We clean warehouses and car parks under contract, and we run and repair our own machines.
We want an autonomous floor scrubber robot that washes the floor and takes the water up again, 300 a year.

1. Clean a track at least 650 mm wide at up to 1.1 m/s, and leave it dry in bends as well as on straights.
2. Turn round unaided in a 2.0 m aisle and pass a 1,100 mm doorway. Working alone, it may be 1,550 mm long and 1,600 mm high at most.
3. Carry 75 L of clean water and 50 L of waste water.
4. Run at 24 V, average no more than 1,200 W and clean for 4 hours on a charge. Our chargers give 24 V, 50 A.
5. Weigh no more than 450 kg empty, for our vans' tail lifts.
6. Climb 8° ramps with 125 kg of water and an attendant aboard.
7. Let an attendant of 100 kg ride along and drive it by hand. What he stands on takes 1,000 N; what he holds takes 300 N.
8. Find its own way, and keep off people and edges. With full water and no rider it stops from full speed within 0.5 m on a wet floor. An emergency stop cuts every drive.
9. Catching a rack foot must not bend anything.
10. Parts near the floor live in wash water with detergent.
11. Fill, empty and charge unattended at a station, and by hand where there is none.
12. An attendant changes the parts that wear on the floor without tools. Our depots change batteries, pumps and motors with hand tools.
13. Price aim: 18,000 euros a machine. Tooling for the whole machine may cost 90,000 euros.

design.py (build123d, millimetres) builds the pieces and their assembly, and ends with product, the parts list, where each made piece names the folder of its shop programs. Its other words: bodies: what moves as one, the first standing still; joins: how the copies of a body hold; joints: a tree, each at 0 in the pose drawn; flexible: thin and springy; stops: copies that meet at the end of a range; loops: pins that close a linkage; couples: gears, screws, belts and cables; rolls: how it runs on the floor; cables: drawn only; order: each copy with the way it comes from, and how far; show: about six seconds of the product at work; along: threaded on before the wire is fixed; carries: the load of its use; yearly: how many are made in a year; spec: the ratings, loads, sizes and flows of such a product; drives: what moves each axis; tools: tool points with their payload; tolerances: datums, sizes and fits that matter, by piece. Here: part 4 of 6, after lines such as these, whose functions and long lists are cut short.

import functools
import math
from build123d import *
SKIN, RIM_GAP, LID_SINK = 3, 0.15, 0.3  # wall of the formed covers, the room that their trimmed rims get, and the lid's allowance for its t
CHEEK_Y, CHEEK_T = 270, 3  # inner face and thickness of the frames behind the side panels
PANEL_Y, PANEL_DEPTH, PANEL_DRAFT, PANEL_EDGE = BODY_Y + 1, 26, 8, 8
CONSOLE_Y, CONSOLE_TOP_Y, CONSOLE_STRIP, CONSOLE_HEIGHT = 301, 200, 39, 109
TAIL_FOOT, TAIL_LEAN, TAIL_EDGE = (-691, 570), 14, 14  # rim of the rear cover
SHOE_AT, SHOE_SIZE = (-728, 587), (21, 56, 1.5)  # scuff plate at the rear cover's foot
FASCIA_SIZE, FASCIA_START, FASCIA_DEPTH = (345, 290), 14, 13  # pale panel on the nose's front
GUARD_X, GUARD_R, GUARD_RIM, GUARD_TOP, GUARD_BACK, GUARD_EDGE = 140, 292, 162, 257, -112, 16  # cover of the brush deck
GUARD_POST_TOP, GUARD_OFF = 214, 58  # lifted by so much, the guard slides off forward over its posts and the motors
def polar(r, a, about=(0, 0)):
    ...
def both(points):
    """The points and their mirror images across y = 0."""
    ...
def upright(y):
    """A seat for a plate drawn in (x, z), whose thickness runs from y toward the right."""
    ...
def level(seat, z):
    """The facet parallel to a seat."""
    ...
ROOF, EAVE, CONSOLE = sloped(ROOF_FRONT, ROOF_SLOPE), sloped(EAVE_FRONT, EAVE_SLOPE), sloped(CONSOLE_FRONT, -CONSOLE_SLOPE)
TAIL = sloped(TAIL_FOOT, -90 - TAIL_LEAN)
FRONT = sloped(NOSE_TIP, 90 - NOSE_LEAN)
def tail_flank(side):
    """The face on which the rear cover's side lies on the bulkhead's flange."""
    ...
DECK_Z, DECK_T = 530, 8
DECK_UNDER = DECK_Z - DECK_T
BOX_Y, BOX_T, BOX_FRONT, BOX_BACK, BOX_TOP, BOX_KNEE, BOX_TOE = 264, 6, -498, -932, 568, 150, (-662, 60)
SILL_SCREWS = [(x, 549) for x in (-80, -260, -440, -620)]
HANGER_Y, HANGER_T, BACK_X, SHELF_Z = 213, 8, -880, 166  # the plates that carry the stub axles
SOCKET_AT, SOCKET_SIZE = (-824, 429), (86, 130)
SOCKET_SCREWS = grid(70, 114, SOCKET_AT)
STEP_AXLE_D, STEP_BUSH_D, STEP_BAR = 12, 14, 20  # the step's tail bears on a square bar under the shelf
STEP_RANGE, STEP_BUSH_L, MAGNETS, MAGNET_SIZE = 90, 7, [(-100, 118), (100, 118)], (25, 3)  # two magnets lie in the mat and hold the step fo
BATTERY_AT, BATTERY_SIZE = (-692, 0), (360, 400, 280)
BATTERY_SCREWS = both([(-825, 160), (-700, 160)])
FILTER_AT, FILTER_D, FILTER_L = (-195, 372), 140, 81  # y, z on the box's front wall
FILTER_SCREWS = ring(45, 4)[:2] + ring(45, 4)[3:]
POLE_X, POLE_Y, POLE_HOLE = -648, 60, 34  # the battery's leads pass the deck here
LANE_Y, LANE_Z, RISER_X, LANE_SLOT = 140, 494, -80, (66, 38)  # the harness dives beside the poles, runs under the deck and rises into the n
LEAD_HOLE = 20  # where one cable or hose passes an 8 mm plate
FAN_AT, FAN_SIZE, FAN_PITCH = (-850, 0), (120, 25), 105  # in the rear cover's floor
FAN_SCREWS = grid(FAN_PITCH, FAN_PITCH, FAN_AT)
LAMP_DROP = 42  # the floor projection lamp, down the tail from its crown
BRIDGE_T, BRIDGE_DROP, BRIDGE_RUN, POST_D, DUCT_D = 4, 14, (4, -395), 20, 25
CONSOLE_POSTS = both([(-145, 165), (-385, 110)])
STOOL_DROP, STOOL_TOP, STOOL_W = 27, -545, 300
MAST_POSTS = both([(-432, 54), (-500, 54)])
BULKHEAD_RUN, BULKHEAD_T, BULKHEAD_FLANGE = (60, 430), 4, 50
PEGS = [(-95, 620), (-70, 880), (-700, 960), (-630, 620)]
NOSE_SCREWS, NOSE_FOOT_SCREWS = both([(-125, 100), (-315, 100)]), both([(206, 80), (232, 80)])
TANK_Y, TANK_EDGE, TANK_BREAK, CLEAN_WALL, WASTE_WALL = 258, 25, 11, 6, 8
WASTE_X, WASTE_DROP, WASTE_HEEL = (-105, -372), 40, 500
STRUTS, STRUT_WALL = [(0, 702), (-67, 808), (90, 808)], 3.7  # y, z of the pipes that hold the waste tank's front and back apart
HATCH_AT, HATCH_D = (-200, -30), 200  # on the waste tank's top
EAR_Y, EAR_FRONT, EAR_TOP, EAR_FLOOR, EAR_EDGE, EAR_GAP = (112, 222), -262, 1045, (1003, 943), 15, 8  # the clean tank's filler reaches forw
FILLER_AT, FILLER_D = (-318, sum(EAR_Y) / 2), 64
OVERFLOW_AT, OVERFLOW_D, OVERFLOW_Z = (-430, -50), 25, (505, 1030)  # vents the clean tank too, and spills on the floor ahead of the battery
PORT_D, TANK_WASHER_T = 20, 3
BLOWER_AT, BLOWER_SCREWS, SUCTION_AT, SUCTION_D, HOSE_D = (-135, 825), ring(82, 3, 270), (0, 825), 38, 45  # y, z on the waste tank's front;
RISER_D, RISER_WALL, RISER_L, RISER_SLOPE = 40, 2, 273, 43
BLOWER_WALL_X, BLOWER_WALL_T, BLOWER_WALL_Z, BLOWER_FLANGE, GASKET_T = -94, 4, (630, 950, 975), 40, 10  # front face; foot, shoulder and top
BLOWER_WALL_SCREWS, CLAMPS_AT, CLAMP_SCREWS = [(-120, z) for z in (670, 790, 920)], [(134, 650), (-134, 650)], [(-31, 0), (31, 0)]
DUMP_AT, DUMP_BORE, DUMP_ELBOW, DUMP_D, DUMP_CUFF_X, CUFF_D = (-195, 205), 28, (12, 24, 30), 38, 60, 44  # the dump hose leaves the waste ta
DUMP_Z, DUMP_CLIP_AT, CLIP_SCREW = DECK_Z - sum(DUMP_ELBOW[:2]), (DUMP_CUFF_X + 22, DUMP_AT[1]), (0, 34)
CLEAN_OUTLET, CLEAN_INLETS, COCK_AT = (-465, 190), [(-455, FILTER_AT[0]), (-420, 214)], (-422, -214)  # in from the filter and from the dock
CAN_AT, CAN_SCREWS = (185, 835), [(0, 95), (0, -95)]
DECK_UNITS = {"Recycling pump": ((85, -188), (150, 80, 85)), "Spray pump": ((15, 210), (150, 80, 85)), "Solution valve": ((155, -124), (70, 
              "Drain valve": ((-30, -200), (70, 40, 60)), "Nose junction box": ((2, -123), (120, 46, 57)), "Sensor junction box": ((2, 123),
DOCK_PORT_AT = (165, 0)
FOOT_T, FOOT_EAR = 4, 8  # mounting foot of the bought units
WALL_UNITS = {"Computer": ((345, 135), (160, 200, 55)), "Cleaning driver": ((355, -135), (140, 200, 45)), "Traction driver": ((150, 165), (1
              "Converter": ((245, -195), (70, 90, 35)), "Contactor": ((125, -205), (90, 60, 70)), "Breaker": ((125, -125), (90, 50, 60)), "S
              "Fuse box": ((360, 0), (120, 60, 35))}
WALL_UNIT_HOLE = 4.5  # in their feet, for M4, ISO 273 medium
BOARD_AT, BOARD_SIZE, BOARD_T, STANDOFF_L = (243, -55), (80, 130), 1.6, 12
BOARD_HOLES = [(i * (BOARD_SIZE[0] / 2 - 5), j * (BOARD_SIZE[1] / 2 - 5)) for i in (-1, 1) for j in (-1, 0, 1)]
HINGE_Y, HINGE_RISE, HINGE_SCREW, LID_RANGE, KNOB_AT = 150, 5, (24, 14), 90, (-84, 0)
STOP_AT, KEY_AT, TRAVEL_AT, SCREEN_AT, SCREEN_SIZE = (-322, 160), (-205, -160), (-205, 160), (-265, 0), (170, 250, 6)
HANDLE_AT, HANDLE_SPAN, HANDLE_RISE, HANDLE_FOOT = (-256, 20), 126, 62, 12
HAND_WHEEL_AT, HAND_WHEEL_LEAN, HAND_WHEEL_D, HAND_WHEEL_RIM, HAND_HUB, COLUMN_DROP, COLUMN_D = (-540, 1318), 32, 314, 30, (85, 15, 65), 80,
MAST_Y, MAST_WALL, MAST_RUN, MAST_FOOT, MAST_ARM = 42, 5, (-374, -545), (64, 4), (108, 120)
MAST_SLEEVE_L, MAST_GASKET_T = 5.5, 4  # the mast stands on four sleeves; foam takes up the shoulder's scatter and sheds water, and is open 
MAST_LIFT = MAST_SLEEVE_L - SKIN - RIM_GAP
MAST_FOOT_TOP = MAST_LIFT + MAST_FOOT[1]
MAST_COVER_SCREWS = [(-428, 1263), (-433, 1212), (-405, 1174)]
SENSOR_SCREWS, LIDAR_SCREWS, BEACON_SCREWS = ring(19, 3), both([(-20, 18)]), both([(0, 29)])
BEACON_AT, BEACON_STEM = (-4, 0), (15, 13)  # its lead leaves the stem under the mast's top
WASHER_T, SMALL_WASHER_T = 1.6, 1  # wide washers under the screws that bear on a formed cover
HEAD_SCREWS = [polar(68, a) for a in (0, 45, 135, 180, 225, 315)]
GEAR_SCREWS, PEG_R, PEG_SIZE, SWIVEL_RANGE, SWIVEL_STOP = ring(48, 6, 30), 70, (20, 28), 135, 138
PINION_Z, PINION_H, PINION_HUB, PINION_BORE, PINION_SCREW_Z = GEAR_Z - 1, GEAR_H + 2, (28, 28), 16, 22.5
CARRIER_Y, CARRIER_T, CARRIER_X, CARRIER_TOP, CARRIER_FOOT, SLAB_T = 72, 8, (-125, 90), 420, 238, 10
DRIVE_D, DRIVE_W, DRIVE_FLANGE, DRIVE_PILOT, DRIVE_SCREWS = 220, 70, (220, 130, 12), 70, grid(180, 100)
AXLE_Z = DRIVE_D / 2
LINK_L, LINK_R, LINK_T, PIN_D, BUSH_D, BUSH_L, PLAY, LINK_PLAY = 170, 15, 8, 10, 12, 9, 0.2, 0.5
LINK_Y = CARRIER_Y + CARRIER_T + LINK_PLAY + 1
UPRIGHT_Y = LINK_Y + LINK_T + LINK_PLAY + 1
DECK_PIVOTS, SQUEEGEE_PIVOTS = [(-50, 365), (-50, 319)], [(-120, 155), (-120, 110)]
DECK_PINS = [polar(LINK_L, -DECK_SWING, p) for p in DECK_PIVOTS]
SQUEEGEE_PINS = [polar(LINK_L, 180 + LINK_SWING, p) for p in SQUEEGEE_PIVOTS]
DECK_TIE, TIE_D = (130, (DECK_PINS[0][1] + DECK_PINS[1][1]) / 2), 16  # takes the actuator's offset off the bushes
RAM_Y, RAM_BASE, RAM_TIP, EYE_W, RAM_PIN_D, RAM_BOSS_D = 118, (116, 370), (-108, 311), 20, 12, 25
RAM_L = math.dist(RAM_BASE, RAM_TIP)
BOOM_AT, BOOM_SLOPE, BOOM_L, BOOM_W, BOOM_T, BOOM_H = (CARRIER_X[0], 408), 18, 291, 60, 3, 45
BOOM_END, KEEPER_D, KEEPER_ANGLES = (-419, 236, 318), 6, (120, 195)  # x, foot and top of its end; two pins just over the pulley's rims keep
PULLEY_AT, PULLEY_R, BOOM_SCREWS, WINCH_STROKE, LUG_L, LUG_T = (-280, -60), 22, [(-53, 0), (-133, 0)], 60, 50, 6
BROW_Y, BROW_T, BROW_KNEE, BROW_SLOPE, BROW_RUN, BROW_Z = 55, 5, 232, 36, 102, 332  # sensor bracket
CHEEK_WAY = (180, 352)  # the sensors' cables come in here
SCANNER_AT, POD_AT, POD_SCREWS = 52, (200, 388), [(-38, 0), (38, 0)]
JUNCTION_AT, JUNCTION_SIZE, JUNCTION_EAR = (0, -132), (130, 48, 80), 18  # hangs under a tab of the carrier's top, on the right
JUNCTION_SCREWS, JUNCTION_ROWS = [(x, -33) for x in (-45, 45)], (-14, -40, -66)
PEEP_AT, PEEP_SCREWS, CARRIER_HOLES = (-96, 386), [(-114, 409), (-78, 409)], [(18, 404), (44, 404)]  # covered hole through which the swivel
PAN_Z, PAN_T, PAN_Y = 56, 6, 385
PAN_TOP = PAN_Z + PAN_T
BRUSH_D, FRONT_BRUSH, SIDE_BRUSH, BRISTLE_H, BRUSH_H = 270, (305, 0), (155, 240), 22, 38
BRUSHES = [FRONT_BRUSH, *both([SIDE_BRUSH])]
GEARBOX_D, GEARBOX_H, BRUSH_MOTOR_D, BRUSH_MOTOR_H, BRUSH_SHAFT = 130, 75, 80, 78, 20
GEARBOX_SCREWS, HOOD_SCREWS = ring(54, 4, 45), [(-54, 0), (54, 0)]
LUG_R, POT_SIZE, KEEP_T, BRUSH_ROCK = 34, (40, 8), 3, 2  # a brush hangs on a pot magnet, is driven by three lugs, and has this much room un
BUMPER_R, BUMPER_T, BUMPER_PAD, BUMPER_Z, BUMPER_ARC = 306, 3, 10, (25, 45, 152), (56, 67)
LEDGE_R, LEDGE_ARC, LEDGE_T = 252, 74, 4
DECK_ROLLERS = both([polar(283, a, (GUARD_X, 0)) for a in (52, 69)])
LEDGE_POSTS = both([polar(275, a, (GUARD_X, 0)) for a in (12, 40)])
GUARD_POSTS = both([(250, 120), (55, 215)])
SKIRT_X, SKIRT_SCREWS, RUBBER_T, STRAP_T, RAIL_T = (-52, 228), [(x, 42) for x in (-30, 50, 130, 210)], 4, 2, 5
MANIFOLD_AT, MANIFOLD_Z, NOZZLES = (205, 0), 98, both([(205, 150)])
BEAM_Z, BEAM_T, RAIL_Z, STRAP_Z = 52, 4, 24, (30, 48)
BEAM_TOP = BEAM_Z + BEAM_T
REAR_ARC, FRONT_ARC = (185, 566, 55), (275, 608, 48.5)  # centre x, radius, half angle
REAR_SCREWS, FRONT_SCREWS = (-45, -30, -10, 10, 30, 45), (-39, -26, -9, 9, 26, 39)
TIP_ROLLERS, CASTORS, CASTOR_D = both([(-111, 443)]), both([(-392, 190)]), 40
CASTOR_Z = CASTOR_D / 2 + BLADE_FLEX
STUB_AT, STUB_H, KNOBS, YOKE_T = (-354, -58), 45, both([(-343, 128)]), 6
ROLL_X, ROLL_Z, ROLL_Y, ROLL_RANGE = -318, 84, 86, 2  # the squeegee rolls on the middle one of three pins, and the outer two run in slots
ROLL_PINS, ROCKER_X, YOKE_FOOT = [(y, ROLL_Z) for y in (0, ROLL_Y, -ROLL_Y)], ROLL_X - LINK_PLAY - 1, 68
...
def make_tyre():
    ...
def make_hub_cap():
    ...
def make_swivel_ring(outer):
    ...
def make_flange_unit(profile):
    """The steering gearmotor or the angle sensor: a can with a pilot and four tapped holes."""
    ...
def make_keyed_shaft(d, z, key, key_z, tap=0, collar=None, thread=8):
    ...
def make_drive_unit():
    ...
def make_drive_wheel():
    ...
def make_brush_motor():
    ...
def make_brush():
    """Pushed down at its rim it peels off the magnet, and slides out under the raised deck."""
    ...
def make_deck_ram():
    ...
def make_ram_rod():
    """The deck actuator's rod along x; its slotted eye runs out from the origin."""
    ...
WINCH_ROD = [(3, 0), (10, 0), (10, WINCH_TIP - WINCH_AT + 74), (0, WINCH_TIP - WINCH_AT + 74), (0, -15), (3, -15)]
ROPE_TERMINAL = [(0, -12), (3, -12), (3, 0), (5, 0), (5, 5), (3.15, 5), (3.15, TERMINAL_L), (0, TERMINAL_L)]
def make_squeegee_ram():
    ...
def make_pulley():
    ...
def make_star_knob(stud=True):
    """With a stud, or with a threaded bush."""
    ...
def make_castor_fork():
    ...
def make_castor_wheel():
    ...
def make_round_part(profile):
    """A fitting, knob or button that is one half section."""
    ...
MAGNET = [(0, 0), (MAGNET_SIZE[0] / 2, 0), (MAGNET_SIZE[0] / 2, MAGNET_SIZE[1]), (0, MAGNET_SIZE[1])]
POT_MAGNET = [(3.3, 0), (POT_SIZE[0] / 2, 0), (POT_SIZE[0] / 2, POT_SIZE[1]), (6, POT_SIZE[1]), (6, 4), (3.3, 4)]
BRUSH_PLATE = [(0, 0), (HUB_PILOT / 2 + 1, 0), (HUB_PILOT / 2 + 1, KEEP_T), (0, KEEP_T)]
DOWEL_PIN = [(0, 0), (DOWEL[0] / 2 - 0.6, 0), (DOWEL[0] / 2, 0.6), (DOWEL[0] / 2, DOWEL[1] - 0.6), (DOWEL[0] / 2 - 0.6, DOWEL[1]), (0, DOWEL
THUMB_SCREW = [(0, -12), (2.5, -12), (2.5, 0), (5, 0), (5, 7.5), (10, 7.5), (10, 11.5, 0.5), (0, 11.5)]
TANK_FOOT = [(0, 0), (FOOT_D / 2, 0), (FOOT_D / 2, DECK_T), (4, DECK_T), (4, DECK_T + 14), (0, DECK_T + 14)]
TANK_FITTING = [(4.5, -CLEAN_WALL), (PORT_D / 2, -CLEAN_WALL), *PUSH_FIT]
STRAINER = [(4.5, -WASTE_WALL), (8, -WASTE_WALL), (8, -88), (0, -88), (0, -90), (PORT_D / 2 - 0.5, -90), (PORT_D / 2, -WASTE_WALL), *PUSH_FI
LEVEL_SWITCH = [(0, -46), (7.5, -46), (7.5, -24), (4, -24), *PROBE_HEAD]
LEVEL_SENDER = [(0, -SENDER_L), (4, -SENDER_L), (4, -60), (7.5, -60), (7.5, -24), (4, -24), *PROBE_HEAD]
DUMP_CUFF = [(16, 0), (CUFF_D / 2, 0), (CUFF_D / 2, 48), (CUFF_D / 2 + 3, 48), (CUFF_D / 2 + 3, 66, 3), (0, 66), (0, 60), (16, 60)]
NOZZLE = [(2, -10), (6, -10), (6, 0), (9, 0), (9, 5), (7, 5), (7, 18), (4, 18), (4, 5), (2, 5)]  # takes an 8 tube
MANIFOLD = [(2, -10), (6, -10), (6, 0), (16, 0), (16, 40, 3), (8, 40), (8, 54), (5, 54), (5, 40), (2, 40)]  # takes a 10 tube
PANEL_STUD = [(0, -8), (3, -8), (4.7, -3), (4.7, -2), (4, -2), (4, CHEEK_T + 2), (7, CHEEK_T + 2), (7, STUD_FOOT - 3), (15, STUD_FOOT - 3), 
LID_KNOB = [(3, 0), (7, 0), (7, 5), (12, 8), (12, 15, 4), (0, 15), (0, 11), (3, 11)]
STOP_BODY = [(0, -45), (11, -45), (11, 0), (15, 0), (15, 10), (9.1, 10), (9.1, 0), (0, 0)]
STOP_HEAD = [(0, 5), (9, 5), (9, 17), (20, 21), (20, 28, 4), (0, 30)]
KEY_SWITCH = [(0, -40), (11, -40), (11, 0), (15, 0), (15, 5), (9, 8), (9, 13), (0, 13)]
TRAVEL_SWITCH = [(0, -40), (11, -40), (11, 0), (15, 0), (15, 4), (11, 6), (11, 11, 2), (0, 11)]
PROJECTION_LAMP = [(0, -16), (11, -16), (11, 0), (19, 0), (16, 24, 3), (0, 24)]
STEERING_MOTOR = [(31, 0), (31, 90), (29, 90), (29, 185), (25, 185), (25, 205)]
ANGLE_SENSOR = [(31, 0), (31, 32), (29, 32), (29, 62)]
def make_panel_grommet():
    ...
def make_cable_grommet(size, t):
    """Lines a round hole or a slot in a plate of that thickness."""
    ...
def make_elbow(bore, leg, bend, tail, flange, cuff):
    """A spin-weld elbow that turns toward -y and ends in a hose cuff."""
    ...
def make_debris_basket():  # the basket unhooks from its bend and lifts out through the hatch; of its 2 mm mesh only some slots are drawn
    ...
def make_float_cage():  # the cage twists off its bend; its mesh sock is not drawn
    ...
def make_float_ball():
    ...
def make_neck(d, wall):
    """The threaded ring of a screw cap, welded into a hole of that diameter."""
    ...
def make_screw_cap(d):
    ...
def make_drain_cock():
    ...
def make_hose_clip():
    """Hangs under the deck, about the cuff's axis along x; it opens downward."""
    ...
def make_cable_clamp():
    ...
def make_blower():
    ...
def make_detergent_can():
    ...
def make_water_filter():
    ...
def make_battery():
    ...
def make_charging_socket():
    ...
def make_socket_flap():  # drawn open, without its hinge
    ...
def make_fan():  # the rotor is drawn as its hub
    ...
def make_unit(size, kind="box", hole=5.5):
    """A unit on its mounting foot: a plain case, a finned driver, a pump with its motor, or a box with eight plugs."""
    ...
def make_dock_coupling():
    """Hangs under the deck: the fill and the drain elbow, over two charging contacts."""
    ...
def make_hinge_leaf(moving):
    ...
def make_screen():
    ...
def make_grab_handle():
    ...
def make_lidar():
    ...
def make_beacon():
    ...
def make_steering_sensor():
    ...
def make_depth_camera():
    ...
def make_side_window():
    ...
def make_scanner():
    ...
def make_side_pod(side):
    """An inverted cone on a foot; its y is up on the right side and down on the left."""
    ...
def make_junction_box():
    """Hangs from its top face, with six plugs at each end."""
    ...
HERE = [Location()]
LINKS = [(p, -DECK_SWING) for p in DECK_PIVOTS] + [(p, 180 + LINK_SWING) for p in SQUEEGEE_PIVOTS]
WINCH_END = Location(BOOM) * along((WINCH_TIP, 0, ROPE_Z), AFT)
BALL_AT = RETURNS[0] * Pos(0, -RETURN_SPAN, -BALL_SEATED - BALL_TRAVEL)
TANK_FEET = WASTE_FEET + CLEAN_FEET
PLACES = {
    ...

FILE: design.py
    "Boom end": [Location(wall(BOOM_END[0]))],
    "Rope keeper": outward([polar(PULLEY_R + 5 + KEEPER_D / 2, a, side_view(PULLEY)) for a in KEEPER_ANGLES], BOOM_T - BOOM_W / 2)[:2],
    "Sensor brow": HERE,
    "Sensor cheek": sides(BROW_Y, BROW_T),
    "Cheek grommet": outward([CHEEK_WAY], BROW_Y)[1:],
    "Carrier boss": outward([RAM_TIP], CARRIER_Y + CARRIER_T)[:1],
    "Peep cover": sides(CARRIER_Y + CARRIER_T, 1.5),
    "Peep screw": outward(PEEP_SCREWS, CARRIER_Y + CARRIER_T + 1.5),
    "Head screw": under(flat(CARRIER_TOP), HEAD_SCREWS),
    "Drive unit": HERE,
    "Drive wheel": [along((0, 0, AXLE_Z), LEFT)],
    "Drive screw, thread lock": under(flat(CARRIER_FOOT - DRIVE_FLANGE[2]), DRIVE_SCREWS),
    "Junction box": at(flat(CARRIER_TOP), [JUNCTION_AT]),
    "Junction screw": under(flat(CARRIER_TOP - FOOT_T), shifted(JUNCTION_SCREWS, JUNCTION_AT)),
    "Laser scanner": at(BROW, [(SCANNER_AT, 0)]),
    "Scanner screw": under(BROW, both([(SCANNER_AT, 16)]), -BROW_T),
    "Drop sensor left": outward([POD_AT], BROW_Y + BROW_T)[:1],
    "Drop sensor right": outward([POD_AT], BROW_Y + BROW_T)[1:],
    "Drop sensor screw": outward(shifted(POD_SCREWS, POD_AT), BROW_Y + BROW_T + FOOT_T),
    # Lift links: two frames for the deck and two for the squeegee
    "Link": [side * Pos(*pivot) * Rot(0, 0, angle) for pivot, angle in LINKS for side in sides(LINK_Y, LINK_T)],
    "Link tube": outward(DECK_PINS + SQUEEGEE_PINS, -LINK_Y)[:4],
    "Rope lug": at(upright(LUG_T / 2), SQUEEGEE_PINS[:1]),
    "Link bush": outward(DECK_PIVOTS + SQUEEGEE_PIVOTS, LINK_Y, -1),
    "Link pin, thread lock": outward(DECK_PIVOTS + SQUEEGEE_PIVOTS, CARRIER_Y + CARRIER_T + 10),
    "Deck bush": outward(DECK_PINS, UPRIGHT_Y, -1),
    "Deck pin, thread lock": outward(DECK_PINS, LINK_Y + LINK_T + 10),
    "Yoke bush": outward(SQUEEGEE_PINS, UPRIGHT_Y, -1),
    "Yoke pin, thread lock": outward(SQUEEGEE_PINS, LINK_Y + LINK_T + 10),
    "Deck actuator": [Location(RAM)],
    "Deck actuator rod": at(RAM, [(RAM_L, 0)]),
    "Actuator pin, thread lock": outward([RAM_BASE, RAM_TIP], RAM_Y + EYE_W)[:2],
    "Squeegee actuator": [Location(BOOM)],
    "Squeegee actuator rod": [WINCH_END],
    "Rope terminal": [WINCH_END],
    "Squeegee actuator screw": at(BOOM, BOOM_SCREWS),
    "Rope pulley": [Location(BOOM) * p for p in outward([PULLEY_AT], 0)[:1]],
    "Pulley pin": [Location(BOOM) * p for p in outward([PULLEY_AT], BOOM_W / 2)[:1]],
    "Pulley nut": [Location(BOOM) * p for p in outward([PULLEY_AT], BOOM_W / 2)[1:]],
    # Brush deck
    "Brush pan": [Pos(0, 0, PAN_Z)],
    "Deck upright": sides(UPRIGHT_Y, LINK_T),
    "Deck boss": outward([RAM_BASE], UPRIGHT_Y + LINK_T)[:1],
    "Deck tie": outward([DECK_TIE], -UPRIGHT_Y)[:1],
    "Bumper band": [Pos(GUARD_X, 0, 0)],
    "Bumper pad": [Pos(GUARD_X, 0, 0)],
    "Bumper bolt": [Pos(GUARD_X, 0, 0) * p * Pos(0, 0, BUMPER_T + BUMPER_PAD) for p in BOLT_PLACES],
    "Bumper nut": [Pos(GUARD_X, 0, 0) * p * Pos(0, 0, -0.1) * Rot(180, 0, 0) for p in BOLT_PLACES],
    "Guard post": at(flat(PAN_TOP), GUARD_POSTS),
    "Ledge post": at(flat(PAN_TOP), LEDGE_POSTS),
    "Skirt rail": sides(PAN_Y - RAIL_T, RAIL_T),
    "Side skirt": sides(PAN_Y, RUBBER_T),
    "Skirt strap": sides(PAN_Y + RUBBER_T, STRAP_T),
    "Skirt screw, thread lock": outward(SKIRT_SCREWS, PAN_Y + RUBBER_T + STRAP_T),
    "Brush motor": at(flat(PAN_TOP), BRUSHES),
    "Brush motor shaft": at(flat(BRUSH_H), BRUSHES),
    "Brush motor screw, thread lock": under(flat(PAN_Z), [p for centre in BRUSHES for p in shifted(GEARBOX_SCREWS, centre)]),
    "Brush hub": at(flat(BRUSH_H), BRUSHES),
    "Hub magnet": under(flat(BRUSH_H + HUB_FOOT), BRUSHES),
    "Hub screw, thread lock": under(flat(BRUSH_H + HUB_FOOT - 4), BRUSHES),
    "Lug screw, thread lock": under(flat(BRUSH_H + BRUSH_ROCK), [p for centre in BRUSHES for p in shifted(HUB_LUGS, centre)]),
    "Disc brush": at(Plane.XY, BRUSHES),
    "Brush plate": at(flat(KEEP_Z - KEEP_T), BRUSHES),
    "Brush hood": [p * Rot(0, 0, a) for p, a in zip(at(flat(PAN_TOP), BRUSHES[1:]), (0, 180))],
    "Hood screw": at(flat(PAN_TOP + GEARBOX_H + SKIN), [p for centre in BRUSHES[1:] for p in shifted(HOOD_SCREWS, centre)]),
    "Water manifold": at(flat(PAN_TOP), [MANIFOLD_AT]),
    "Nozzle": at(flat(PAN_TOP), NOZZLES),
    "Bumper ledge": [Pos(0, 0, BUMPER_Z[2])],
    "Ledge screw": at(flat(BUMPER_Z[2] + LEDGE_T), LEDGE_POSTS),
    "Guard roller": at(flat(BUMPER_Z[2] + LEDGE_T + 0.5), DECK_ROLLERS) + at(flat(BEAM_TOP + 0.5), TIP_ROLLERS),
    "Roller pin, thread lock": at(flat(BUMPER_Z[2] + LEDGE_T + 20), DECK_ROLLERS) + at(flat(BEAM_TOP + 20), TIP_ROLLERS),
    "Roller nut": under(flat(BUMPER_Z[2]), DECK_ROLLERS) + under(flat(BEAM_Z), TIP_ROLLERS),
    "Deck guard": [Pos(0, 0, GUARD_RIM)],
    "Guard spacer": at(flat(GUARD_POST_TOP), GUARD_POSTS),
    "Guard screw": at(flat(GUARD_TOP), GUARD_POSTS, WASHER_T),
    # Squeegee
    "Squeegee beam": [Pos(0, 0, BEAM_Z)],
    "Rear rail": HERE,
    "Front rail": HERE,
    "Knob boss": under(flat(BEAM_Z), KNOBS),
    "Suction stub": at(flat(BEAM_TOP), [STUB_AT]),
    "Rear blade": HERE,
    "Front blade": HERE,
    "Rear strap": HERE,
    "Front strap": HERE,
    "Blade thumb screw": radial(REAR_ARC, REAR_SCREWS, REAR_STRAP[2] + STRAP_T, sum(STRAP_Z) / 2) + radial(FRONT_ARC, FRONT_SCREWS, FRONT_STRAP[2], sum(STRAP_Z) / 2, -1),
    "Castor fork": at(flat(BEAM_Z), CASTORS),
    "Castor wheel": [along((x, y, CASTOR_Z), LEFT) for x, y in CASTORS],
    "Castor nut": at(flat(BEAM_TOP), CASTORS),
    "Yoke plate": [Pos(0, 0, BEAM_TOP)],
    "Rocker": [Location(wall(ROCKER_X - LINK_T))],
    "Yoke bar": [Location(wall(ROLL_X))],
    "Yoke cheek": sides(UPRIGHT_Y, LINK_T),
    "Roll bush": at(wall(ROCKER_X), ROLL_PINS),
    "Roll pin, thread lock": under(wall(ROLL_X - 10), ROLL_PINS),
    "Squeegee knob": at(flat(BEAM_TOP + YOKE_T), KNOBS),
    # Water and air
    "Waste tank": [Location(ROOF)],
    "Clean tank": HERE,
    "Riser": RISERS,
    "Tank strut": at(wall(WASTE_X[1]), STRUTS),
    "Overflow pipe": at(flat(OVERFLOW_Z[0]), [OVERFLOW_AT]),
    "Float cage": RETURNS[:1],
    "Float ball": [BALL_AT],
    "Debris basket": RETURNS[1:],
    "Hatch ring": at(WASTE_TOP, [HATCH_AT]),
    "Hatch cap": at(WASTE_TOP, [HATCH_AT]),
    "Filler neck": at(flat(EAR_TOP), [FILLER_AT]),
    "Filler cap": at(flat(EAR_TOP), [FILLER_AT]),
    "Tank foot": under(flat(DECK_Z), TANK_FEET),
    "Tank washer": under(flat(DECK_UNDER), TANK_FEET),
    "Tank nut": under(flat(DECK_UNDER - TANK_WASHER_T), TANK_FEET),
    "Waste tank fitting": WASTE_FITTINGS,
    "Clean tank fitting": under(flat(DECK_Z), [CLEAN_OUTLET]),
    "Clean tank inlet": under(flat(DECK_Z), CLEAN_INLETS),
    "Drain cock": under(flat(DECK_Z), [COCK_AT]),
    "Dump elbow": [under(flat(DECK_Z), [DUMP_AT])[0] * Rot(0, 0, 90)],
    "Dump cuff": [along((DUMP_CUFF_X, DUMP_AT[1], DUMP_Z), FORE)],
    "Dump clip": [Pos(*DUMP_CLIP_AT, DUMP_Z)],
    "Clip screw": under(flat(DECK_UNDER - FOOT_T), shifted([CLIP_SCREW], DUMP_CLIP_AT)),
    "Level switch": LEVEL_SWITCH_AT,
    "Level seal": [p * Pos(0, 0, -WASTE_WALL) for p in LEVEL_SWITCH_AT],
    "Level sender": LEVEL_SENDER_AT,
    "Sender seal": [p * Pos(0, 0, -CLEAN_WALL) for p in LEVEL_SENDER_AT],
    "Suction elbow": at(WASTE_FRONT, [SUCTION_AT]),
    "Blower wall": HERE,
    "Blower wall screw": outward(BLOWER_WALL_SCREWS, CHEEK_Y + CHEEK_T),
    "Blower gasket": at(BLOWER_WALL, [BLOWER_AT], -BLOWER_WALL_T - GASKET_T),
    "Cable clamp": at(BLOWER_WALL, CLAMPS_AT),
    "Clamp screw": at(BLOWER_WALL, CLAMP_HOLES, FOOT_T),
    "Blower": at(BLOWER_WALL, [BLOWER_AT]),
    "Detergent can": at(BLOWER_WALL, [CAN_AT]),
    "Blower screw": at(BLOWER_WALL, BLOWER_WALL_HOLES, 6),
    "Water filter": at(wall(BOX_FRONT), [FILTER_AT]),

    "Filter band": at(wall(BOX_FRONT + FILTER_L - 28), [FILTER_AT]),
    "Filter screw": under(wall(BOX_FRONT - BOX_T), shifted(FILTER_SCREWS, FILTER_AT)),
    "Spray pump": at(flat(DECK_Z), [DECK_UNITS["Spray pump"][0]]),
    "Recycling pump": at(flat(DECK_Z), [DECK_UNITS["Recycling pump"][0]]),
    "Solution valve": at(flat(DECK_Z), [DECK_UNITS["Solution valve"][0]]),
    "Dosing pump": at(flat(DECK_Z), [DECK_UNITS["Dosing pump"][0]]),
    "Drain valve": at(flat(DECK_Z), [DECK_UNITS["Drain valve"][0]]),
    "Nose junction box": at(flat(DECK_Z), [DECK_UNITS["Nose junction box"][0]]),
    "Sensor junction box": at(flat(DECK_Z), [DECK_UNITS["Sensor junction box"][0]]),
    "Pump screw": at(flat(DECK_Z + FOOT_T), DECK_UNIT_SCREWS),
    "Dock coupling": at(flat(DECK_UNDER), [DOCK_PORT_AT]),
    "Dock screw": under(flat(DECK_UNDER - FOOT_T), DOCK_PORT_SCREWS),
    # Supply and control
    "Battery": at(flat(SHELF_Z), [BATTERY_AT]),
    "Battery screw, thread lock": under(flat(SHELF_Z - BOX_T), BATTERY_SCREWS),
    "Charging socket": outward([SOCKET_AT], BOX_Y + BOX_T)[1:],
    "Socket flap": outward([SOCKET_AT], BOX_Y + BOX_T)[1:],
    "Socket screw": outward(SOCKET_SCREWS, BOX_Y + BOX_T + 3)[4:],
    "Computer": at(BULKHEAD, [WALL_UNITS["Computer"][0]]),
    "Cleaning driver": at(BULKHEAD, [WALL_UNITS["Cleaning driver"][0]]),
    "Traction driver": at(BULKHEAD, [WALL_UNITS["Traction driver"][0]]),
    "Steering driver": at(BULKHEAD, [WALL_UNITS["Steering driver"][0]]),
    "Converter": at(BULKHEAD, [WALL_UNITS["Converter"][0]]),
    "Contactor": at(BULKHEAD, [WALL_UNITS["Contactor"][0]]),
    "Breaker": at(BULKHEAD, [WALL_UNITS["Breaker"][0]]),
    "Safety relay": at(BULKHEAD, [WALL_UNITS["Safety relay"][0]]),
    "Fuse box": at(BULKHEAD, [WALL_UNITS["Fuse box"][0]]),
    "Unit screw": at(BULKHEAD, WALL_UNIT_SCREWS, FOOT_T),
    "IO board": at(BULKHEAD, [BOARD_AT], STANDOFF_L - BULKHEAD_T),
    "Board standoff": at(BULKHEAD, shifted(BOARD_HOLES, BOARD_AT), -BULKHEAD_T),
    "Board screw": at(BULKHEAD, shifted(BOARD_HOLES, BOARD_AT), STANDOFF_L - BULKHEAD_T + BOARD_T),
    # Upper frame
    "Cheek": sides(CHEEK_Y, CHEEK_T),
    "Bridge": [Location(BRIDGE.offset(-BRIDGE_T))],
    "Bulkhead": [Location(TAIL)],
    "Mast stool": [Location(ROOF)],
    "Mast post": at(ROOF, MAST_POSTS, -STOOL_DROP),
    "Console post": at(BRIDGE, CONSOLE_POSTS),
    "Handle post": at(HANDLE, HANDLE_FEET, -SKIN - HANDLE_POST_L),
    "Duct grommet": under(ROOF, MAST_DUCT, -STOOL_DROP) + [Location(ROOF) * p for p in at(wall(STOOL_TOP), [(0, STOOL_DUCT)])],
    "Sill screw, thread lock": outward(SILL_SCREWS, CHEEK_Y + CHEEK_T),
    "Nose frame": HERE,
    "Nose frame screw": under(flat(DECK_UNDER), NOSE_FOOT_SCREWS),
    # Covers
    "Nose": HERE,
    "Fascia": [Location(FRONT)],
    "Fascia spacer": at(FRONT, NOSE_SCREWS),
    "Nose screw": at(FRONT, NOSE_SCREWS, FASCIA_DEPTH),
    "Depth camera": [Location(CAMERA)],
    "Camera screw": under(CAMERA, CAMERA_SCREWS, -SKIN),
    "Side sensor window": [Location(seat) for seat in SIDE_SENSORS],
    "Window screw": [p * Pos(0, 0, 3) for p in WINDOW_SCREW_PLACES],
    "Window nut": [p * Pos(0, 0, -SKIN) * Rot(180, 0, 0) for p in WINDOW_SCREW_PLACES],
    "Rear cover": [Location(TAIL)],
    "Rear cover screw": [p * Pos(0, 0, SMALL_WASHER_T) for p in TAIL_SCREW_PLACES],
    "Rear cover washer": TAIL_SCREW_PLACES,
    "Tail shoe": [Location(seated(level(tail_flank(s), SKIN), *SHOE_AT)) * Rot(0, 0, s * TAIL_LEAN) for s in (1, -1)],
    "Fan": at(TAIL_FLOOR, [FAN_AT], SKIN),
    "Fan screw": under(TAIL_FLOOR, FAN_SCREWS),
    "Fan nut": at(TAIL_FLOOR, FAN_SCREWS, SKIN + FAN_SIZE[1]),
    "Projection lamp": at(LAMP, [(-LAMP_DROP, 0)]),
    "Lamp nut": under(LAMP, [(-LAMP_DROP, 0)], -SKIN),
    "Console": [Location(CONSOLE)],
    "Console screw": at(CONSOLE, CONSOLE_POSTS, CONSOLE_HEIGHT + WASHER_T),
    "Cover washer": at(flat(GUARD_TOP), GUARD_POSTS) + at(CONSOLE, CONSOLE_POSTS, CONSOLE_HEIGHT),
    "Emergency stop button": at(CONSOLE, [STOP_AT], CONSOLE_HEIGHT),
    "Emergency stop head": at(CONSOLE, [STOP_AT], CONSOLE_HEIGHT),
    "Key switch": at(CONSOLE, [KEY_AT], CONSOLE_HEIGHT),
    "Travel switch": at(CONSOLE, [TRAVEL_AT], CONSOLE_HEIGHT),
    "Touch screen": at(CONSOLE, [SCREEN_AT], CONSOLE_HEIGHT),
    "Console nut": under(CONSOLE, [STOP_AT, KEY_AT, TRAVEL_AT, SCREEN_AT], CONSOLE_HEIGHT - SKIN),
    "Grab handle": [Location(HANDLE)],
    "Handle screw": at(HANDLE, HANDLE_FEET, HANDLE_FOOT),
    "Shoulder": [Pos(ROOF.z_dir * -RIM_GAP) * Location(EAVE)],
    "Lid": [Pos(ROOF.z_dir * -LID_SINK) * Location(EAVE)],
    "Lid knob": at(LID_TOP, [KNOB_AT], 0.05),
    "Knob screw": under(LID_TOP, [KNOB_AT], -SKIN),
    "Hinge fixed leaf": at(ROOF, both([(HINGE_X, HINGE_Y)])),
    "Hinge moving leaf": at(ROOF, both([(HINGE_X, HINGE_Y)])),
    "Hinge screw": at(ROOF, LID_SCREWS + SHOULDER_SCREWS, 3),
    "Hinge nut": under(LID_TOP, LID_SCREWS, -SKIN) + under(SHOULDER_TOP, SHOULDER_SCREWS, -SKIN),
    "Side panel left": [Location(Plane((0, PANEL_Y, 0), AFT, LEFT))],
    "Side panel right": [Location(upright(-PANEL_Y))],
    "Panel stud": outward(PEGS, CHEEK_Y),
    "Panel grommet": outward(PEGS, CHEEK_Y + CHEEK_T),
    # Mast and hand wheel
    "Mast foot": [Location(ROOF.offset(MAST_LIFT))],
    "Mast gasket": [Location(ROOF.offset(MAST_LIFT - MAST_GASKET_T))],
    "Mast side": sides(MAST_Y - MAST_WALL, MAST_WALL),
    "Mast front": HERE,
    "Mast top": HERE,
    "Mast sleeve": under(ROOF, MAST_POSTS, MAST_LIFT),
    "Mast screw": at(ROOF, MAST_POSTS, MAST_FOOT_TOP),
    "Mast cover": sides(MAST_Y, 1.5),
    "Mast cover screw": outward(MAST_COVER_SCREWS, MAST_Y + 1.5),
    "Lidar": [Location(LIDAR)],
    "Lidar screw": under(LIDAR, LIDAR_SCREWS, -MAST_WALL),
    "Beacon": at(LIDAR, [BEACON_AT], MAST_ARM[1]),
    "Beacon screw": at(LIDAR, shifted(BEACON_SCREWS, BEACON_AT), MAST_ARM[1] + 3),
    "Steering sensor": at(HAND_WHEEL, [(0, 0)], -COLUMN_DROP - MAST_WALL),
    "Steering sensor shaft": [Location(HAND_WHEEL)],
    "Steering sensor screw": at(HAND_WHEEL, SENSOR_SCREWS, -COLUMN_DROP),
    "Hand wheel": [Location(HAND_WHEEL)],
    "Hand wheel washer": at(HAND_WHEEL, [(0, 0)], -35),
    "Hand wheel screw, thread lock": at(HAND_WHEEL, [(0, 0)], -33),
}


def placed(name, piece):
    return [place * piece for place in PLACES[name]]


if __name__ == "__main__":
    assembly = Compound(children=[
        *placed("Deck plate", make_deck_plate()),  # Deck plate
        *placed("Box side left", make_box_side()),  # Box side left
        *placed("Box side right", make_box_side(True)),  # Box side right
        *placed("Front wall", make_front_wall()),  # Front wall
        *placed("Back wall", make_back_wall()),  # Back wall
        *placed("Axle hanger", make_axle_hanger()),  # Axle hanger
        *placed("Battery shelf", make_battery_shelf()),  # Battery shelf
        *placed("Spine", make_spine()),  # Spine
        *placed("Step bar", make_step_bar()),  # Step bar
        *placed("Motor block", make_motor_block()),  # Motor block
        *placed("Pole grommet", make_cable_grommet((POLE_HOLE, POLE_HOLE), DECK_T)),  # Pole grommet
        *placed("Deck grommet", make_cable_grommet(LANE_SLOT, DECK_T)),  # Deck grommet
        *placed("Wall grommet", make_cable_grommet(LANE_SLOT, BOX_T)),  # Wall grommet
        *placed("Exhaust grommet", make_cable_grommet((SUCTION_D + 4, SUCTION_D + 4), DECK_T)),  # Exhaust grommet
        *placed("Lead grommet", make_cable_grommet((LEAD_HOLE, LEAD_HOLE), LINK_T)),  # Lead grommet
        *placed("Battery door", make_battery_door()),  # Battery door
        *placed("Door screw", make_button_screw(6, 10)),  # Door screw
        *placed("Step", make_step()),  # Step
        *placed("Step mat", make_step_mat()),  # Step mat
        *placed("Step magnet", make_round_part(MAGNET)),  # Step magnet
        *placed("Step bush", make_bush(STEP_BUSH_L, STEP_AXLE_D, STEP_BUSH_D)),  # Step bush
        *placed("Step axle", make_step_axle()),  # Step axle
        *placed("Step washer", make_tube(18, 5.8, WASHER_T)),  # Step washer
        *placed("Step screw, thread lock", make_button_screw(6, 12)),  # Step screw, thread lock
        *placed("Stub axle", make_stub_axle()),  # Stub axle
        *placed("Axle screw, thread lock", make_cap_screw(8, 18)),  # Axle screw, thread lock
        *placed("Wheel centre", make_wheel_centre()),  # Wheel centre
        *placed("Tyre", make_tyre()),  # Tyre
        *placed("Wheel bearing inner ring", make_wheel_bearing(False)),  # Wheel bearing inner ring
        *placed("Wheel bearing outer ring", make_wheel_bearing(True)),  # Wheel bearing outer ring
        *placed("Bearing spacer", make_tube(32, 3.4, SEAT_Z[1] - SEAT_Z[0])),  # Bearing spacer
        *placed("Wheel washer", make_tube(33, 11.25, 2.5)),  # Wheel washer
        *placed("Wheel screw, thread lock", make_cap_screw(10, 20)),  # Wheel screw, thread lock
        *placed("Hub cap", make_hub_cap()),  # Hub cap
        *placed("Swivel housing", make_swivel_housing()),  # Swivel housing
        *placed("Housing screw, thread lock", make_cap_screw(8, 20)),  # Housing screw, thread lock
        *placed("Swivel bearing outer ring", make_swivel_ring(True)),  # Swivel bearing outer ring
        *placed("Swivel bearing inner ring", make_swivel_ring(False)),  # Swivel bearing inner ring
        *placed("Outer ring screw", make_cap_screw(5, 25)),  # Outer ring screw
        *placed("Spindle", make_spindle()),  # Spindle
        *placed("Gear hub", make_gear_hub()),  # Gear hub
        *placed("Swivel bush", make_swivel_bush()),  # Swivel bush
        *placed("Inner ring screw", make_cap_screw(5, 50)),  # Inner ring screw
        *placed("Swivel gear", make_swivel_gear()),  # Swivel gear
        *placed("Gear screw, thread lock", make_cap_screw(6, 25)),  # Gear screw, thread lock
        *placed("Stop peg", make_tube(PEG_SIZE[0], 4.75, PEG_SIZE[1])),  # Stop peg
        *placed("Peg screw, thread lock", make_cap_screw(10, 40)),  # Peg screw, thread lock
        *placed("Motor plate", make_motor_plate()),  # Motor plate
        *placed("Motor plate screw", make_cap_screw(8, 20)),  # Motor plate screw
        *placed("Motor plate dowel", make_round_part(DOWEL_PIN)),  # Motor plate dowel
        *placed("Steering motor", make_flange_unit(STEERING_MOTOR)),  # Steering motor
        *placed("Steering motor shaft", make_keyed_shaft(PINION_BORE, (-37, 30), PINION_KEY, (-35, -12))),  # Steering motor shaft
        *placed("Swivel encoder", make_flange_unit(ANGLE_SENSOR)),  # Swivel encoder
        *placed("Swivel encoder shaft", make_keyed_shaft(PINION_BORE, (-37, 30), PINION_KEY, (-35, -12))),  # Swivel encoder shaft
        *placed("Steering motor screw", make_cap_screw(5, 16)),  # Steering motor screw
        *placed("Pinion", make_pinion()),  # Pinion
        *placed("Pinion set screw, thread lock", make_set_screw()),  # Pinion set screw, thread lock
        *placed("Carrier top", make_carrier_top()),  # Carrier top
        *placed("Carrier side", make_carrier_side()),  # Carrier side
        *placed("Carrier foot", make_carrier_foot()),  # Carrier foot
        *placed("Carrier back", make_carrier_back()),  # Carrier back
        *placed("Boom side", make_boom_side()),  # Boom side
        *placed("Boom top", make_boom_top()),  # Boom top
        *placed("Boom end", make_boom_end()),  # Boom end
        *placed("Rope keeper", make_rope_keeper()),  # Rope keeper
        *placed("Sensor brow", make_sensor_brow()),  # Sensor brow
        *placed("Sensor cheek", make_sensor_cheek()),  # Sensor cheek
        *placed("Cheek grommet", make_cable_grommet((LEAD_HOLE, LEAD_HOLE), BROW_T)),  # Cheek grommet
        *placed("Carrier boss", make_post(RAM_Y - CARRIER_Y - CARRIER_T, 10, RAM_BOSS_D)),  # Carrier boss
        *placed("Peep cover", make_peep_cover()),  # Peep cover
        *placed("Peep screw", make_button_screw(5, 8)),  # Peep screw
        *placed("Head screw", make_cap_screw(8, 25)),  # Head screw
        *placed("Drive unit", make_drive_unit()),  # Drive unit
        *placed("Drive wheel", make_drive_wheel()),  # Drive wheel
        *placed("Drive screw, thread lock", make_cap_screw(10, 25)),  # Drive screw, thread lock
        *placed("Junction box", make_junction_box()),  # Junction box
        *placed("Junction screw", make_cap_screw(6, 12)),  # Junction screw
        *placed("Laser scanner", make_scanner()),  # Laser scanner
        *placed("Scanner screw", make_cap_screw(5, 12)),  # Scanner screw
        *placed("Drop sensor left", make_side_pod(-1)),  # Drop sensor left
        *placed("Drop sensor right", make_side_pod(1)),  # Drop sensor right
        *placed("Drop sensor screw", make_cap_screw(5, 10)),  # Drop sensor screw
        *placed("Link", make_link()),  # Link
        *placed("Link tube", make_tube(25, 2, 2 * LINK_Y)),  # Link tube
        *placed("Rope lug", make_rope_lug()),  # Rope lug
        *placed("Link bush", make_bush()),  # Link bush
        *placed("Link pin, thread lock", make_shoulder_screw(10)),  # Link pin, thread lock
        *placed("Deck bush", make_bush()),  # Deck bush
        *placed("Deck pin, thread lock", make_shoulder_screw(10)),  # Deck pin, thread lock
        *placed("Yoke bush", make_bush()),  # Yoke bush
        *placed("Yoke pin, thread lock", make_shoulder_screw(10)),  # Yoke pin, thread lock
        *placed("Deck actuator", make_deck_ram()),  # Deck actuator
        *placed("Deck actuator rod", make_ram_rod()),  # Deck actuator rod
        *placed("Actuator pin, thread lock", make_shoulder_screw(20, RAM_PIN_D)),  # Actuator pin, thread lock
        *placed("Squeegee actuator", make_squeegee_ram()),  # Squeegee actuator
        *placed("Squeegee actuator rod", make_round_part(WINCH_ROD)),  # Squeegee actuator rod
        *placed("Rope terminal", make_round_part(ROPE_TERMINAL)),  # Rope terminal
        *placed("Squeegee actuator screw", make_cap_screw(6, 12)),  # Squeegee actuator screw
        *placed("Rope pulley", make_pulley()),  # Rope pulley
        *placed("Pulley pin", make_shoulder_screw(60)),  # Pulley pin
        *placed("Pulley nut", make_nut(8)),  # Pulley nut
        *placed("Brush pan", make_brush_pan()),  # Brush pan
        *placed("Deck upright", make_deck_upright()),  # Deck upright
        *placed("Deck boss", make_post(RAM_Y - UPRIGHT_Y - LINK_T, 10, RAM_BOSS_D)),  # Deck boss
        *placed("Deck tie", make_tube(TIE_D, 2, 2 * UPRIGHT_Y)),  # Deck tie
        *placed("Bumper band", make_bumper(BUMPER_R, BUMPER_T)),  # Bumper band
        *placed("Bumper pad", make_bumper(BUMPER_R + BUMPER_T, BUMPER_PAD)),  # Bumper pad
        *placed("Bumper bolt", make_hex_bolt(25)),  # Bumper bolt
        *placed("Bumper nut", make_nut(8)),  # Bumper nut
        *placed("Guard post", make_post(GUARD_POST_TOP - PAN_TOP)),  # Guard post
        *placed("Ledge post", make_post(BUMPER_Z[2] - PAN_TOP)),  # Ledge post
        *placed("Skirt rail", make_skirt_strip(SKIRT_RAIL, RAIL_T, 5)),  # Skirt rail
        *placed("Side skirt", make_skirt_strip(SKIRT_RUBBER, RUBBER_T, 6, 4)),  # Side skirt
        *placed("Skirt strap", make_skirt_strip(SKIRT_STRAP, STRAP_T, 6, 5.5)),  # Skirt strap
        *placed("Skirt screw, thread lock", make_button_screw(5, 12)),  # Skirt screw, thread lock
        *placed("Brush motor", make_brush_motor()),  # Brush motor
        *placed("Brush motor shaft", make_keyed_shaft(BRUSH_SHAFT, (HUB_FOOT + 0.5, 62), HUB_KEY, (-6, 12), HUB_FOOT + 0.5, (BRUSH_SHAFT + 8, HUB_H, PAN_Z - BRUSH_H - 0.5), 6)),  # Brush motor shaft
        *placed("Brush motor screw, thread lock", make_cap_screw(8, 20)),  # Brush motor screw, thread lock
        *placed("Brush hub", make_brush_hub()),  # Brush hub
        *placed("Hub magnet", make_round_part(POT_MAGNET)),  # Hub magnet
        *placed("Hub screw, thread lock", make_button_screw(6, 16)),  # Hub screw, thread lock
        *placed("Lug screw, thread lock", make_cap_screw(8, 10)),  # Lug screw, thread lock
        *placed("Disc brush", make_brush()),  # Disc brush
        *placed("Brush plate", make_round_part(BRUSH_PLATE)),  # Brush plate
        *placed("Brush hood", make_brush_hood()),  # Brush hood
        *placed("Hood screw", make_button_screw(6, 10)),  # Hood screw
        *placed("Water manifold", make_round_part(MANIFOLD)),  # Water manifold
        *placed("Nozzle", make_round_part(NOZZLE)),  # Nozzle
        *placed("Bumper ledge", make_bumper_ledge()),  # Bumper ledge
        *placed("Ledge screw", make_button_screw(6, 16)),  # Ledge screw
        *placed("Guard roller", make_guard_roller()),  # Guard roller
        *placed("Roller pin, thread lock", make_shoulder_screw(20)),  # Roller pin, thread lock
        *placed("Roller nut", make_nut(8)),  # Roller nut
        *placed("Deck guard", make_deck_guard()),  # Deck guard
        *placed("Guard spacer", make_tube(18, 5.5, GUARD_TOP - SKIN - GUARD_POST_TOP)),  # Guard spacer
        *placed("Guard screw", make_button_screw(6, 55)),  # Guard screw
        *placed("Squeegee beam", make_squeegee_beam()),  # Squeegee beam
        *placed("Rear rail", make_squeegee_band(*REAR_RAIL)),  # Rear rail
        *placed("Front rail", make_squeegee_band(*FRONT_RAIL)),  # Front rail
        *placed("Knob boss", make_post(12, 8)),  # Knob boss
        *placed("Suction stub", make_tube(SUCTION_D, 1.5, STUB_H)),  # Suction stub
        *placed("Rear blade", make_squeegee_band(*REAR_BLADE)),  # Rear blade
        *placed("Front blade", make_squeegee_band(*FRONT_BLADE)),  # Front blade
        *placed("Rear strap", make_squeegee_band(*REAR_STRAP)),  # Rear strap
        *placed("Front strap", make_squeegee_band(*FRONT_STRAP)),  # Front strap
        *placed("Blade thumb screw", make_round_part(THUMB_SCREW)),  # Blade thumb screw
        *placed("Castor fork", make_castor_fork()),  # Castor fork
        *placed("Castor wheel", make_castor_wheel()),  # Castor wheel
        *placed("Castor nut", make_star_knob(False)),  # Castor nut
        *placed("Yoke plate", make_yoke_plate()),  # Yoke plate
        *placed("Rocker", make_rocker()),  # Rocker
        *placed("Yoke bar", make_yoke_bar()),  # Yoke bar
        *placed("Yoke cheek", make_yoke_cheek()),  # Yoke cheek
        *placed("Roll bush", make_bush()),  # Roll bush
        *placed("Roll pin, thread lock", make_shoulder_screw(10)),  # Roll pin, thread lock
        *placed("Squeegee knob", make_star_knob()),  # Squeegee knob
        *placed("Waste tank", make_waste_tank()),  # Waste tank
        *placed("Clean tank", make_clean_tank()),  # Clean tank
        *placed("Riser", make_riser()),  # Riser
        *placed("Tank strut", make_tube(RISER_D, STRUT_WALL, WASTE_X[0] - WASTE_X[1])),  # Tank strut
        *placed("Overflow pipe", make_tube(OVERFLOW_D, RISER_WALL, OVERFLOW_Z[1] - OVERFLOW_Z[0])),  # Overflow pipe
        *placed("Float cage", make_float_cage()),  # Float cage
        *placed("Float ball", make_float_ball()),  # Float ball
        *placed("Debris basket", make_debris_basket()),  # Debris basket
        *placed("Hatch ring", make_neck(HATCH_D, WASTE_WALL)),  # Hatch ring
        *placed("Hatch cap", make_screw_cap(HATCH_D)),  # Hatch cap
        *placed("Filler neck", make_neck(FILLER_D, CLEAN_WALL)),  # Filler neck
        *placed("Filler cap", make_screw_cap(FILLER_D)),  # Filler cap
        *placed("Tank foot", make_round_part(TANK_FOOT)),  # Tank foot
        *placed("Tank washer", make_tube(50, 20.75, TANK_WASHER_T)),  # Tank washer
        *placed("Tank nut", make_nut(8)),  # Tank nut
        *placed("Waste tank fitting", make_round_part(STRAINER)),  # Waste tank fitting
        *placed("Clean tank fitting", make_round_part(TANK_FITTING)),  # Clean tank fitting
        *placed("Clean tank inlet", make_round_part(TANK_FITTING)),  # Clean tank inlet
        *placed("Drain cock", make_drain_cock()),  # Drain cock
        *placed("Dump elbow", make_elbow(DUMP_BORE, *DUMP_ELBOW, 56, CUFF_D)),  # Dump elbow
        *placed("Dump cuff", make_round_part(DUMP_CUFF)),  # Dump cuff
        *placed("Dump clip", make_hose_clip()),  # Dump clip
        *placed("Clip screw", make_cap_screw(5, 10)),  # Clip screw
        *placed("Level switch", make_round_part(LEVEL_SWITCH)),  # Level switch
        *placed("Level seal", make_cable_grommet((PORT_D, PORT_D), WASTE_WALL)),  # Level seal
        *placed("Level sender", make_round_part(LEVEL_SENDER)),  # Level sender
        *placed("Sender seal", make_cable_grommet((PORT_D, PORT_D), CLEAN_WALL)),  # Sender seal
        *placed("Suction elbow", make_elbow(SUCTION_D - 4, -WASTE_X[0] - 30, 30, 30, 80, HOSE_D + 7)),  # Suction elbow
        *placed("Blower wall", make_blower_wall()),  # Blower wall
        *placed("Blower wall screw", make_button_screw(5, 8)),  # Blower wall screw
        *placed("Blower gasket", make_blower_gasket()),  # Blower gasket
        *placed("Cable clamp", make_cable_clamp()),  # Cable clamp
        *placed("Clamp screw", make_cap_screw(5, 10)),  # Clamp screw
        *placed("Blower", make_blower()),  # Blower
        *placed("Detergent can", make_detergent_can()),  # Detergent can
        *placed("Blower screw", make_cap_screw(5, 12)),  # Blower screw
        *placed("Water filter", make_water_filter()),  # Water filter
        *placed("Filter band", make_tube(FILTER_D + 2, 4, 18)),  # Filter band
        *placed("Filter screw", make_cap_screw(6, 16)),  # Filter screw
        *placed("Spray pump", make_unit(DECK_UNITS["Spray pump"][1], "pump")),  # Spray pump
        *placed("Recycling pump", make_unit(DECK_UNITS["Recycling pump"][1], "pump")),  # Recycling pump
        *placed("Solution valve", make_unit(DECK_UNITS["Solution valve"][1])),  # Solution valve
        *placed("Dosing pump", make_unit(DECK_UNITS["Dosing pump"][1])),  # Dosing pump
        *placed("Drain valve", make_unit(DECK_UNITS["Drain valve"][1])),  # Drain valve
        *placed("Nose junction box", make_unit(DECK_UNITS["Nose junction box"][1], "plugs")),  # Nose junction box
        *placed("Sensor junction box", make_unit(DECK_UNITS["Sensor junction box"][1], "plugs")),  # Sensor junction box
        *placed("Pump screw", make_cap_screw(5, 10)),  # Pump screw
        *placed("Dock coupling", make_dock_coupling()),  # Dock coupling
        *placed("Dock screw", make_cap_screw(5, 10)),  # Dock screw
        *placed("Battery", make_battery()),  # Battery
        *placed("Battery screw, thread lock", make_cap_screw(8, 20)),  # Battery screw, thread lock
        *placed("Charging socket", make_charging_socket()),  # Charging socket
        *placed("Socket flap", make_socket_flap()),  # Socket flap
        *placed("Socket screw", make_button_screw(5, 10)),  # Socket screw
        *placed("Computer", make_unit(WALL_UNITS["Computer"][1], "computer", hole=WALL_UNIT_HOLE)),  # Computer
        *placed("Cleaning driver", make_unit(WALL_UNITS["Cleaning driver"][1], "finned", hole=WALL_UNIT_HOLE)),  # Cleaning driver
        *placed("Traction driver", make_unit(WALL_UNITS["Traction driver"][1], "finned", hole=WALL_UNIT_HOLE)),  # Traction driver
        *placed("Steering driver", make_unit(WALL_UNITS["Steering driver"][1], "finned", hole=WALL_UNIT_HOLE)),  # Steering driver
        *placed("Converter", make_unit(WALL_UNITS["Converter"][1], "finned", hole=WALL_UNIT_HOLE)),  # Converter

        *placed("Contactor", make_unit(WALL_UNITS["Contactor"][1], hole=WALL_UNIT_HOLE)),  # Contactor
        *placed("Breaker", make_unit(WALL_UNITS["Breaker"][1], hole=WALL_UNIT_HOLE)),  # Breaker
        *placed("Safety relay", make_unit(WALL_UNITS["Safety relay"][1], hole=WALL_UNIT_HOLE)),  # Safety relay
        *placed("Fuse box", make_unit(WALL_UNITS["Fuse box"][1], hole=WALL_UNIT_HOLE)),  # Fuse box
        *placed("Unit screw", make_cap_screw(4, 8)),  # Unit screw
        *placed("IO board", make_io_board()),  # IO board
        *placed("Board standoff", make_tube(4.2, 0.6, STANDOFF_L)),  # Board standoff
        *placed("Board screw", make_cap_screw(3, 8)),  # Board screw
        *placed("Cheek", make_cheek()),  # Cheek
        *placed("Bridge", make_bridge()),  # Bridge
        *placed("Bulkhead", make_bulkhead()),  # Bulkhead
        *placed("Mast stool", make_mast_stool()),  # Mast stool
        *placed("Mast post", make_post(STOOL_DROP - SKIN - RIM_GAP)),  # Mast post
        *placed("Console post", make_post(BRIDGE_DROP + CONSOLE_HEIGHT - SKIN)),  # Console post
        *placed("Handle post", make_handle_post()),  # Handle post
        *placed("Duct grommet", make_cable_grommet((DUCT_D, DUCT_D), BRIDGE_T)),  # Duct grommet
        *placed("Sill screw, thread lock", make_button_screw(6, 10)),  # Sill screw, thread lock
        *placed("Nose frame", make_nose_frame()),  # Nose frame
        *placed("Nose frame screw", make_cap_screw(6, 16)),  # Nose frame screw
        *placed("Nose", make_nose()),  # Nose
        *placed("Fascia", make_fascia()),  # Fascia
        *placed("Fascia spacer", make_tube(14, 3.8, FASCIA_DEPTH - SKIN)),  # Fascia spacer
        *placed("Nose screw", make_button_screw(6, 22)),  # Nose screw
        *placed("Depth camera", make_depth_camera()),  # Depth camera
        *placed("Camera screw", make_cap_screw(5, 10)),  # Camera screw
        *placed("Side sensor window", make_side_window()),  # Side sensor window
        *placed("Window screw", make_button_screw(4, 12)),  # Window screw
        *placed("Window nut", make_nut(4)),  # Window nut
        *placed("Rear cover", make_rear_cover()),  # Rear cover
        *placed("Rear cover screw", make_button_screw(4, 8)),  # Rear cover screw
        *placed("Rear cover washer", make_tube(12, 3.85, SMALL_WASHER_T)),  # Rear cover washer
        *placed("Tail shoe", make_tail_shoe()),  # Tail shoe
        *placed("Fan", make_fan()),  # Fan
        *placed("Fan screw", make_cap_screw(4, 35)),  # Fan screw
        *placed("Fan nut", make_nut(4)),  # Fan nut
        *placed("Projection lamp", make_round_part(PROJECTION_LAMP)),  # Projection lamp
        *placed("Lamp nut", make_nut(22)),  # Lamp nut
        *placed("Console", make_console()),  # Console
        *placed("Console screw", make_button_screw(6, 16)),  # Console screw
        *placed("Cover washer", make_tube(18, 5.8, WASHER_T)),  # Cover washer
        *placed("Emergency stop button", make_round_part(STOP_BODY)),  # Emergency stop button
        *placed("Emergency stop head", make_round_part(STOP_HEAD)),  # Emergency stop head
        *placed("Key switch", make_round_part(KEY_SWITCH)),  # Key switch
        *placed("Travel switch", make_round_part(TRAVEL_SWITCH)),  # Travel switch
        *placed("Touch screen", make_screen()),  # Touch screen
        *placed("Console nut", make_nut(22)),  # Console nut
        *placed("Grab handle", make_grab_handle()),  # Grab handle
        *placed("Handle screw", make_cap_screw(6, 25)),  # Handle screw
        *placed("Shoulder", make_shoulder()),  # Shoulder
        *placed("Lid", make_lid()),  # Lid
        *placed("Lid knob", make_round_part(LID_KNOB)),  # Lid knob
        *placed("Knob screw", make_button_screw(6, 10)),  # Knob screw
        *placed("Hinge fixed leaf", make_hinge_leaf(False)),  # Hinge fixed leaf
        *placed("Hinge moving leaf", make_hinge_leaf(True)),  # Hinge moving leaf
        *placed("Hinge screw", make_button_screw(5, 12)),  # Hinge screw
        *placed("Hinge nut", make_nut(5)),  # Hinge nut
        *placed("Side panel left", make_side_panel(True)),  # Side panel left
        *placed("Side panel right", make_side_panel()),  # Side panel right
        *placed("Panel stud", make_round_part(PANEL_STUD)),  # Panel stud
        *placed("Panel grommet", make_panel_grommet()),  # Panel grommet
        *placed("Mast foot", make_mast_foot(MAST_FOOT[1], 7)),  # Mast foot
        *placed("Mast gasket", make_mast_foot(MAST_GASKET_T, 11)),  # Mast gasket
        *placed("Mast side", make_mast_side()),  # Mast side
        *placed("Mast front", make_mast_front()),  # Mast front
        *placed("Mast top", make_mast_top()),  # Mast top
        *placed("Mast sleeve", make_tube(10, 1.8, MAST_SLEEVE_L)),  # Mast sleeve
        *placed("Mast screw", make_button_screw(6, 16)),  # Mast screw
        *placed("Mast cover", make_mast_cover()),  # Mast cover
        *placed("Mast cover screw", make_button_screw(5, 8)),  # Mast cover screw
        *placed("Lidar", make_lidar()),  # Lidar
        *placed("Lidar screw", make_cap_screw(5, 12)),  # Lidar screw
        *placed("Beacon", make_beacon()),  # Beacon
        *placed("Beacon screw", make_button_screw(5, 8)),  # Beacon screw
        *placed("Steering sensor", make_steering_sensor()),  # Steering sensor
